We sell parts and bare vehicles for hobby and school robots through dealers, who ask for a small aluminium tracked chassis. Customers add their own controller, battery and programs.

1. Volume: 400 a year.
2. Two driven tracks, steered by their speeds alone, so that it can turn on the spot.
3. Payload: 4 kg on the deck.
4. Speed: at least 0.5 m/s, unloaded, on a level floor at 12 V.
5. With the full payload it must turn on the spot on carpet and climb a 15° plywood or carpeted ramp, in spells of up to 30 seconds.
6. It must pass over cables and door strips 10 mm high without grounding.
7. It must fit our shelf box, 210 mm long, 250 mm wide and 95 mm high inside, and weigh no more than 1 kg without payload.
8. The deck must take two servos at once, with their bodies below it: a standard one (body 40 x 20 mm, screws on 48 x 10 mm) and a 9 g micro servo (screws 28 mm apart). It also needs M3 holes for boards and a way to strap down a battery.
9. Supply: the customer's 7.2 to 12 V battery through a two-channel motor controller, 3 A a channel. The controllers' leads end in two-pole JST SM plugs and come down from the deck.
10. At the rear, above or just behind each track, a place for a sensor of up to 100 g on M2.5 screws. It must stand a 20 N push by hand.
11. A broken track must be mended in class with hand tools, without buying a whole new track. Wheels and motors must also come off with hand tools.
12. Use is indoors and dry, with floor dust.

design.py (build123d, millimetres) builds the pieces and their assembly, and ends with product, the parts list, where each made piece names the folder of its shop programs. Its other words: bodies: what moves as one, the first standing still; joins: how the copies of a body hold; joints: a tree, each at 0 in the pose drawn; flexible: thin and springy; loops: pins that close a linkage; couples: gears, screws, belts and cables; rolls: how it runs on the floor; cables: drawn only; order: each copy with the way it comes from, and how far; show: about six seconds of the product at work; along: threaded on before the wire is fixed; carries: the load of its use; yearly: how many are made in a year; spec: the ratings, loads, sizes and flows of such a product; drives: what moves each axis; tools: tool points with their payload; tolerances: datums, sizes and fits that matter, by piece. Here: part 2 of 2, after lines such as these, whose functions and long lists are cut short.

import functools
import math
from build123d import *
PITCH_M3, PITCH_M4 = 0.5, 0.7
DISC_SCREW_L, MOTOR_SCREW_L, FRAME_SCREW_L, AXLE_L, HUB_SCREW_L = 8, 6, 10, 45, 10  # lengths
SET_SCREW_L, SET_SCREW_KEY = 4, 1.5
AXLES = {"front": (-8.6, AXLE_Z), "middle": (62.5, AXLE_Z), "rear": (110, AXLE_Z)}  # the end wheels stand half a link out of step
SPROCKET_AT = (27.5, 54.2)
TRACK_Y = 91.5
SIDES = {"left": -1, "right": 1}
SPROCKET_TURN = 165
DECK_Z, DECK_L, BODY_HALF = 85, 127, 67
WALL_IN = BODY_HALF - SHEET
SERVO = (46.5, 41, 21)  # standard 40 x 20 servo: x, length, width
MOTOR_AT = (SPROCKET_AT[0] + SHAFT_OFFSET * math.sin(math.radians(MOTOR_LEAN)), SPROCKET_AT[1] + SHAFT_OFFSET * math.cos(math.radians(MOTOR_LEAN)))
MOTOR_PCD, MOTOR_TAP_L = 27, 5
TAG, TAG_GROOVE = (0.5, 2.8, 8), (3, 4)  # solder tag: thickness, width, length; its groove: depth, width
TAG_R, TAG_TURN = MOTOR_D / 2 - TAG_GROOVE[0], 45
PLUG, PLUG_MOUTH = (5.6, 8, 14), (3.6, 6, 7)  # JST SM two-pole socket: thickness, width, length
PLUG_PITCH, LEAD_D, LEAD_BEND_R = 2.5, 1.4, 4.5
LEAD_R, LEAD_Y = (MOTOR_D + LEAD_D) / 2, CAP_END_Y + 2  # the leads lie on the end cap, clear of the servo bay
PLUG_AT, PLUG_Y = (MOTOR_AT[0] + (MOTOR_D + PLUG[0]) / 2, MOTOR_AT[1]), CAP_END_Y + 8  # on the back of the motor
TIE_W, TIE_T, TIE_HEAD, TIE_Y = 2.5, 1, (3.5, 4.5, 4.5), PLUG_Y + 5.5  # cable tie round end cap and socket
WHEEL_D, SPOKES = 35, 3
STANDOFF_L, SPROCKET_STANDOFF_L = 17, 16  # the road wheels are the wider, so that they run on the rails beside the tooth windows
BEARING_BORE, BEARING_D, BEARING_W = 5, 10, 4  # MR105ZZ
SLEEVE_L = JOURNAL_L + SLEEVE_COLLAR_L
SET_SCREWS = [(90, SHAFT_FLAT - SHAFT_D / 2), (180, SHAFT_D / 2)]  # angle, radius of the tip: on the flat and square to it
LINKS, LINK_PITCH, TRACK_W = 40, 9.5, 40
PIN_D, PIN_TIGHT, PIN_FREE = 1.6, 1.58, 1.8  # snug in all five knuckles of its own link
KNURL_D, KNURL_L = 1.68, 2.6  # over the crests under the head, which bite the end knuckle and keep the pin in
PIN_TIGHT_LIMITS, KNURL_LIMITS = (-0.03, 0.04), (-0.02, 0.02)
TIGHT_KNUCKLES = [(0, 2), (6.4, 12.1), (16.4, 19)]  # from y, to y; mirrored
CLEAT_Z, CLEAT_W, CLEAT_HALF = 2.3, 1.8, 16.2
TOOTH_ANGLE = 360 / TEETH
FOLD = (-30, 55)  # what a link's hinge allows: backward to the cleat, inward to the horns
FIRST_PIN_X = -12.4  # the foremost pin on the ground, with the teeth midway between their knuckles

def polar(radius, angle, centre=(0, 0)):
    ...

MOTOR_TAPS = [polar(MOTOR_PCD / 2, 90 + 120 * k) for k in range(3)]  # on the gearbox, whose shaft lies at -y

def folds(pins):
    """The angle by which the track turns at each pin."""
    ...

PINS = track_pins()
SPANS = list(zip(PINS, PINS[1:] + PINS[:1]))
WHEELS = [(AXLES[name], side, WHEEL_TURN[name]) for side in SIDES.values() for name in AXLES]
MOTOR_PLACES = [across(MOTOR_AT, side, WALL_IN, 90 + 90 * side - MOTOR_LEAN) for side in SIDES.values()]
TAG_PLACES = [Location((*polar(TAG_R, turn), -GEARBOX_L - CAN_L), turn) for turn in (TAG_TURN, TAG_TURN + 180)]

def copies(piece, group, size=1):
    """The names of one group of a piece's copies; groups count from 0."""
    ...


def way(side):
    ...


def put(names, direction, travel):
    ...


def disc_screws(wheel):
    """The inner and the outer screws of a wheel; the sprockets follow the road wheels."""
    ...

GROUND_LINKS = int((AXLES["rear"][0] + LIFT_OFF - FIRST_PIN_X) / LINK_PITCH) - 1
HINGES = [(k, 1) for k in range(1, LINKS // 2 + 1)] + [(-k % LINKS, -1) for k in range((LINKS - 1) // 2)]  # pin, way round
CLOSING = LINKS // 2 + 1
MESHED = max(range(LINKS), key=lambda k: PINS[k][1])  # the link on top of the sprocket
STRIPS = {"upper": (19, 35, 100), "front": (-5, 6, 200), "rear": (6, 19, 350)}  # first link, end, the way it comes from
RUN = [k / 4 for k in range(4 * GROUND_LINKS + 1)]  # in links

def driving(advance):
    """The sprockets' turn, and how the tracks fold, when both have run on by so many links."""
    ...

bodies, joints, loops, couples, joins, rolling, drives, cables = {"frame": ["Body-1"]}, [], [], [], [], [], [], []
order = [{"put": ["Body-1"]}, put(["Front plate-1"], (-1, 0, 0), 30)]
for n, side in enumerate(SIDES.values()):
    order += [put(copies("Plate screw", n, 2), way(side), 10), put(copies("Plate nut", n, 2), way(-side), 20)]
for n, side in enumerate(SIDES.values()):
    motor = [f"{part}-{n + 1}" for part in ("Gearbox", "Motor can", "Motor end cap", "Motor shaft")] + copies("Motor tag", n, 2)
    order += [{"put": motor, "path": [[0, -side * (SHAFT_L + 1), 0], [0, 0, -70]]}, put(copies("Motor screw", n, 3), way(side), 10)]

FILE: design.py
for n, (hand, side) in enumerate(SIDES.items()):
    out, inward, drive = way(side), way(-side), f"{hand} sprocket"
    links, pins = copies("Track link", n, LINKS), copies("Track pin", n, LINKS)
    hub_name, inner_name, outer_name = (f"{piece}-{n + 1}" for piece in ("Drive hub", "Inner sprocket", "Outer sprocket"))
    # Road wheels. The sleeve lines up the two bearings before the outer disc's screws are tightened.
    # The outer nut, at 0.9 N m, clamps the sleeve alone: the bearings and the plastic spacer float on it.
    # The inner nut, at 0.7 N m while a key holds the screw, locks the axle to the wall. Both nuts take medium threadlocker.
    # The front axle is locked last, where its slot has tensioned the track; here it stays where it is set
    for k, (name, (x, z)) in enumerate(AXLES.items()):
        w, wheel = n * len(AXLES) + k, f"{hand} {name} wheel"
        discs, posts, screws = copies("Wheel disc", w, 2), copies("Standoff", w, SPOKES), disc_screws(w)
        outer_rings, inner_rings = copies("Bearing outer ring", w, 2), copies("Bearing inner ring", w, 2)
        bodies[wheel] = discs + posts + screws[0] + screws[1] + outer_rings
        joints.append({"name": wheel, "type": "hinge", "on": "frame", "moves": wheel, "at": [x, side * TRACK_Y, z], "axis": [0, -1, 0]})
        joins += [[ring, disc, "press"] for ring, disc in zip(outer_rings, discs)]
        rolling.append([wheel, discs[1]])
        order += [{"group": f"{wheel} outer disc", "steps": [{"put": discs[1:]}, put([outer_rings[1], inner_rings[1]], out, 6)]},
                  {"group": wheel, "steps": [
                      {"put": discs[:1]}, put([outer_rings[0], inner_rings[0]], inward, 6), put(posts, out, 5), put(screws[0], inward, 10),
                      put([f"@{wheel} outer disc"], out, 5), put(copies("Bearing sleeve", w), out, SLEEVE_L + 2), put(screws[1], out, 10),
                      put(copies("Axle spacer", w), inward, 12), put(copies("Axle screw", w), out, AXLE_L + 2),
                      put(copies("Outer axle nut", w), inward, 12)]},
                  put(["@" + wheel], out, 40)]
        if name != "front":
            order.append(put(copies("Inner axle nut", w), inward, 8))
    # Sprocket
    posts, screws, grubs = copies("Sprocket standoff", n, SPOKES), disc_screws(len(WHEELS) + n), copies("Set screw", n, 2)
    bodies[drive] = [f"Motor shaft-{n + 1}", hub_name, inner_name, outer_name, f"Hub cap-{n + 1}", f"Hub screw-{n + 1}", *posts, *screws[0], *screws[1], *grubs]
    joints.append({"name": drive, "type": "hinge", "on": "frame", "moves": drive, "at": [SPROCKET_AT[0], side * WALL_IN, SPROCKET_AT[1]], "axis": [0, -1, 0]})
    drives.append({"joint": drive, "by": [f"Gearbox-{n + 1}", f"Motor shaft-{n + 1}"], "rated": 0.1, "peak": 0.4,
                   "speed": 1800})  # 300 rpm unloaded, 0.6 m/s; the torques are estimates for such a motor
    order += [{"group": drive, "steps": [
        {"put": [inner_name]}, put(posts, out, 5), put(screws[0], inward, 10), put([hub_name], inward, 25),
        put([outer_name], out, 5), put(screws[1], out, 10), put([f"Hub cap-{n + 1}"], out, 5), put([f"Hub screw-{n + 1}"], out, HUB_SCREW_L + 2)]},
        put(["@" + drive], out, 40)]
    for grub, (angle, _) in zip(grubs, SET_SCREWS):
        x, z = polar(1, SPROCKET_TURN - angle * side)
        order.append(put([grub], (x, 0, z), 6))
    # Track
    joins += [[p, l, "press"] for p, l in zip(pins, links)]
    chain = [f"{hand} link {k + 1}" for k in range(LINKS)]
    bodies |= {body: [l, p] for body, l, p in zip(chain, links, pins)}
    joints.append({"name": f"{hand} track", "type": "slide", "on": "frame", "moves": chain[0],
                   "at": [FIRST_PIN_X, side * TRACK_Y, CLEAT_Z], "axis": [1, 0, 0], "range": [0, GROUND_LINKS * LINK_PITCH]})
    # Two or three teeth of each disc push the knuckles, a link for each tooth, and the ground run turns the road wheels.
    couples += [{"follows": f"{hand} track", "drive": drive, "ratio": LINK_PITCH / TOOTH_ANGLE, "between": [links[MESHED], outer_name]},
                {"follows": f"{hand} front wheel", "drive": f"{hand} track", "friction": True,
                 "between": [copies("Wheel disc", n * len(AXLES), 2)[1], links[0]]}]
    for k, sense in HINGES:
        parent, child = (chain[k - 1], chain[k])[::sense]
        joints.append({"name": f"{hand} hinge {k + 1}", "type": "hinge", "on": parent, "moves": child, "limp": True,
                       "at": [PINS[k][0], side * TRACK_Y, PINS[k][1]], "axis": [0, -1, 0],
                       "range": sorted(sense * (limit - folds(PINS)[k]) for limit in FOLD)})
    loops.append({"between": [chain[CLOSING - 1], chain[CLOSING]], "at": [PINS[CLOSING][0], side * TRACK_Y, PINS[CLOSING][1]], "axis": [0, -1, 0]})
    # The links are pinned into three lengths in a jig. These are laid round the wheels, and pliers press in the three pins that join them.
    for name, (first, last, angle) in STRIPS.items():
        steps = [{"put": [links[first]]}]
        for k in range(first + 1, last):
            (ax, az), (bx, bz) = SPANS[k]
            steps += [put([links[k]], ((bz - az) / LINK_PITCH, 0, (ax - bx) / LINK_PITCH), 10), put([pins[k]], out, TRACK_W)]
        x, z = polar(1, angle)
        order += [{"group": f"{hand} {name} length", "steps": steps}, put([f"@{hand} {name} length"], (x, 0, z), 40)]
    order += [put([pins[first] for first, _, _ in STRIPS.values()], out, TRACK_W), put(copies("Inner axle nut", n * len(AXLES)), inward, 8)]
    # Rear bracket, which overhangs the track
    order.append(put([f"{hand.capitalize()} bracket-1"], out, 10))
    for screw_name, nut_name in zip(copies("Bracket screw", n, 2), copies("Bracket nut", n, 2)):
        order += [put([screw_name], out, 12), put([nut_name], inward, 8)]
order += [put(copies("Motor plug", 0, 2), (1, 0, 0), 90), {"put": copies("Cable tie", 0, 2), "in_place": "tied"}]
joins += [[f"Cable tie-{n}", f"{piece}-{n}", "tie"] for n in (1, 2) for piece in ("Motor end cap", "Motor plug")]


def on_cap(side, radius, angle, out, direction):
    """A point of a lead, so far from the motor's axis and from the centre plane."""
    x, z = polar(radius, angle, MOTOR_AT)
    return ["frame", [x, side * out, z], direction]


# Supply: one rail, 7.2 to 12 V DC and 4 A at the most, from the buyer's fused battery and dual H-bridge; the kit has no controller.
# Its two JST SM leads come down through the deck's cable windows and plug into the sockets that are tied to the motors.
# Left motor: bridge A, by Motor plug-1 and a red and a black 0.34 mm2 lead to Motor tag-1 and -2; 0.5 A at work, 2 A stalled.
# Right motor: bridge B, by Motor plug-2 and the same leads to Motor tag-3 and -4. The sockets bear 3 A.
# There is no brake, encoder or sensor; the main switch on the buyer's controller is the stop and cuts both drives.
for place, side in zip(MOTOR_PLACES, SIDES.values()):
    tags = [(place * at).position for at in TAG_PLACES]
    angles = sorted((math.degrees(math.atan2(p.Z - MOTOR_AT[1], p.X - MOTOR_AT[0])) for p in tags), key=abs)
    for angle, colour in zip(angles, ("red plastic", "black plastic")):
        # Each lead climbs out of its tag's groove, follows the end cap round to the back and turns into the socket.
        pole = math.copysign(1, angle)
        first, last = angle - pole * math.degrees(LEAD_BEND_R / LEAD_R), pole * math.degrees((LEAD_BEND_R + PLUG_PITCH / 2) / LEAD_R)
        steps = math.ceil(abs(last - first) / 40)
        turns = [first + (last - first) * k / steps for k in range(steps + 1)]
        cables.append({"d": LEAD_D, "finish": colour, "through": [
            on_cap(side, TAG_R + TAG[0] + LEAD_D / 2, angle, TIE_Y, way(-side)),
            on_cap(side, LEAD_R, angle, LEAD_Y + LEAD_BEND_R, way(-side)),
            *(on_cap(side, LEAD_R, turn, LEAD_Y, [polar(pole, turn)[1], 0, -polar(pole, turn)[0]]) for turn in turns),
            *(["frame", [PLUG_AT[0], side * out, PLUG_AT[1] + pole * PLUG_PITCH / 2], way(side)] for out in (PLUG_Y, PLUG_Y + PLUG_MOUTH[2] / 2))]})

GEARMOTOR = "DC gear motor 33GB-520, 12 V 300 rpm, spur gearbox 20:1, 0.4 N m and 2 A stalled, 100 nF in its cap"
BEARING = {"bought": f"ball bearing MR105ZZ, {BEARING_BORE} x {BEARING_D} x {BEARING_W}", "material": "steel", "finish": "steel"}
ALUMINIUM = {"material": "aluminium 5052-H32", "finish": "aluminium"}
BLACK = {"finish": "blackened steel"}


def female_m3(at, z0, z1):
    return {"male": False, "d": 3, "pitch": PITCH_M3, "from": [*at, z0], "to": [*at, z1]}


product = {
    "name": "Aluminium tracked robot chassis",
    "yearly": 400,
    "pieces": {
        "Body": {"folder": "body", **ALUMINIUM},
        "Front plate": {"folder": "front_plate", **ALUMINIUM},
        "Left bracket": {"folder": "left_bracket", **ALUMINIUM},
        "Right bracket": {"folder": "right_bracket", **ALUMINIUM},
        "Wheel disc": {"folder": "wheel_disc", **ALUMINIUM},
        "Inner sprocket": {"folder": "inner_sprocket", **ALUMINIUM},
        "Outer sprocket": {"folder": "outer_sprocket", **ALUMINIUM},
        "Drive hub": {"folder": "drive_hub", "material": "stainless steel 303", "finish": "stainless steel"},
        "Hub cap": {"folder": "hub_cap", "material": "aluminium 6061-T6", "finish": "aluminium"},
        "Axle spacer": {"folder": "axle_spacer", "material": "acetal (POM)", "finish": "white plastic"},
        "Bearing sleeve": {"folder": "bearing_sleeve", "material": "free-cutting steel 11SMnPb30", **BLACK},
        "Track link": {"folder": "track_link", "material": "acetal (POM)", "finish": "black plastic"},
        "Track pin": {"folder": "track_pin", "material": "stainless steel 304", "finish": "stainless steel"},
        "Gearbox": {"bought": GEARMOTOR, "material": "steel", "finish": "zinc steel", "grams": 38,
                    "threads": [female_m3(at, 0, -MOTOR_TAP_L) for at in MOTOR_TAPS]},
        "Motor can": {"bought": GEARMOTOR, "material": "steel", "finish": "zinc steel", "grams": 56},
        "Motor end cap": {"bought": GEARMOTOR, "material": "PA6", "finish": "black plastic", "grams": 5},
        "Motor tag": {"bought": GEARMOTOR, "material": "brass", "finish": "brass", "grams": 0.1},
        "Motor shaft": {"bought": GEARMOTOR, "material": "steel", "finish": "steel", "grams": 2},
        "Motor plug": {"bought": "JST SM supply socket, 2 poles, 12 V 3 A", "material": "PA6", "finish": "black plastic", "grams": 0.6},
        "Cable tie": {"bought": "cable tie 2.5 x 150", "material": "PA6", "finish": "black plastic", "grams": 0.4, "flexible": True},
        "Standoff": {"bought": f"brass hexagon standoff M3 x {STANDOFF_L}, female both ends", "material": "brass", "finish": "brass", "grams": 1.8,
                     "threads": [female_m3((0, 0), 0, STANDOFF_L)]},
        "Sprocket standoff": {"bought": f"brass hexagon standoff M3 x {SPROCKET_STANDOFF_L}, female both ends", "material": "brass", "finish": "brass",
                              "grams": 1.7, "threads": [female_m3((0, 0), 0, SPROCKET_STANDOFF_L)]},
        "Bearing outer ring": {**BEARING, "grams": 0.9},
        "Bearing inner ring": {**BEARING, "grams": 0.3},
        # Screws are of class 12.9; all but those with a nylon-insert nut go in with medium threadlocker.
        "Plate screw": {"bought": f"ISO4762 M3x{FRAME_SCREW_L}", **BLACK},
        "Disc screw": {"bought": f"ISO4762 M3x{DISC_SCREW_L}", **BLACK},
        "Motor screw": {"bought": f"ISO4762 M3x{MOTOR_SCREW_L}", **BLACK},
        "Bracket screw": {"bought": f"ISO4762 M3x{FRAME_SCREW_L}", **BLACK},
        "Axle screw": {"bought": f"ISO4762 M3x{AXLE_L}", **BLACK},
        "Hub screw": {"bought": f"ISO4762 M4x{HUB_SCREW_L}", **BLACK},
        "Set screw": {"bought": f"ISO4026 M3x{SET_SCREW_L}", **BLACK},
        "Plate nut": {"bought": "ISO10511 M3"},
        "Bracket nut": {"bought": "ISO10511 M3"},
        "Outer axle nut": {"bought": "ISO4032 M3"},
        "Inner axle nut": {"bought": "ISO4032 M3"},
    },
    "bodies": bodies,
    "joins": joins,
    "joints": joints,
    "loops": loops,
    "couples": couples,
    "drives": drives,
    "cables": cables,
    "order": order,
    "tolerances": {
        "Track link": {"features": [{"at": [-LINK_PITCH / 2, side * (y0 + y1) / 2, 0], "d": PIN_TIGHT, "size": list(PIN_TIGHT_LIMITS)}
                                    for y0, y1 in TIGHT_KNUCKLES for side in (SIDES.values() if y0 else [0])]},
        "Track pin": {"features": [{"at": [KNURL_D / 2, 0, -KNURL_L / 2], "size": list(KNURL_LIMITS)}]},
    },
    "tools": [{"on": "Body-1", "at": [SERVO[0], 0, DECK_Z], "payload_kg": 4}],
    "carries": [{"on": ["Body-1"], "newtons": 40}],
    "rolls": {"along": [-1, 0, 0], "wheels": rolling, "driven_by": "left front wheel"},
    "show": [{"move": driving(advance), "seconds": 0.1, "steady": True} for advance in RUN[1:] + RUN[-2:-18:-1]],
    "spec": {"size": [195, 223, 83], "grams": 800, "volts": 12,
             "loads": [{"joint": drive["joint"], "newton_metres": drive["peak"]} for drive in drives]},
}
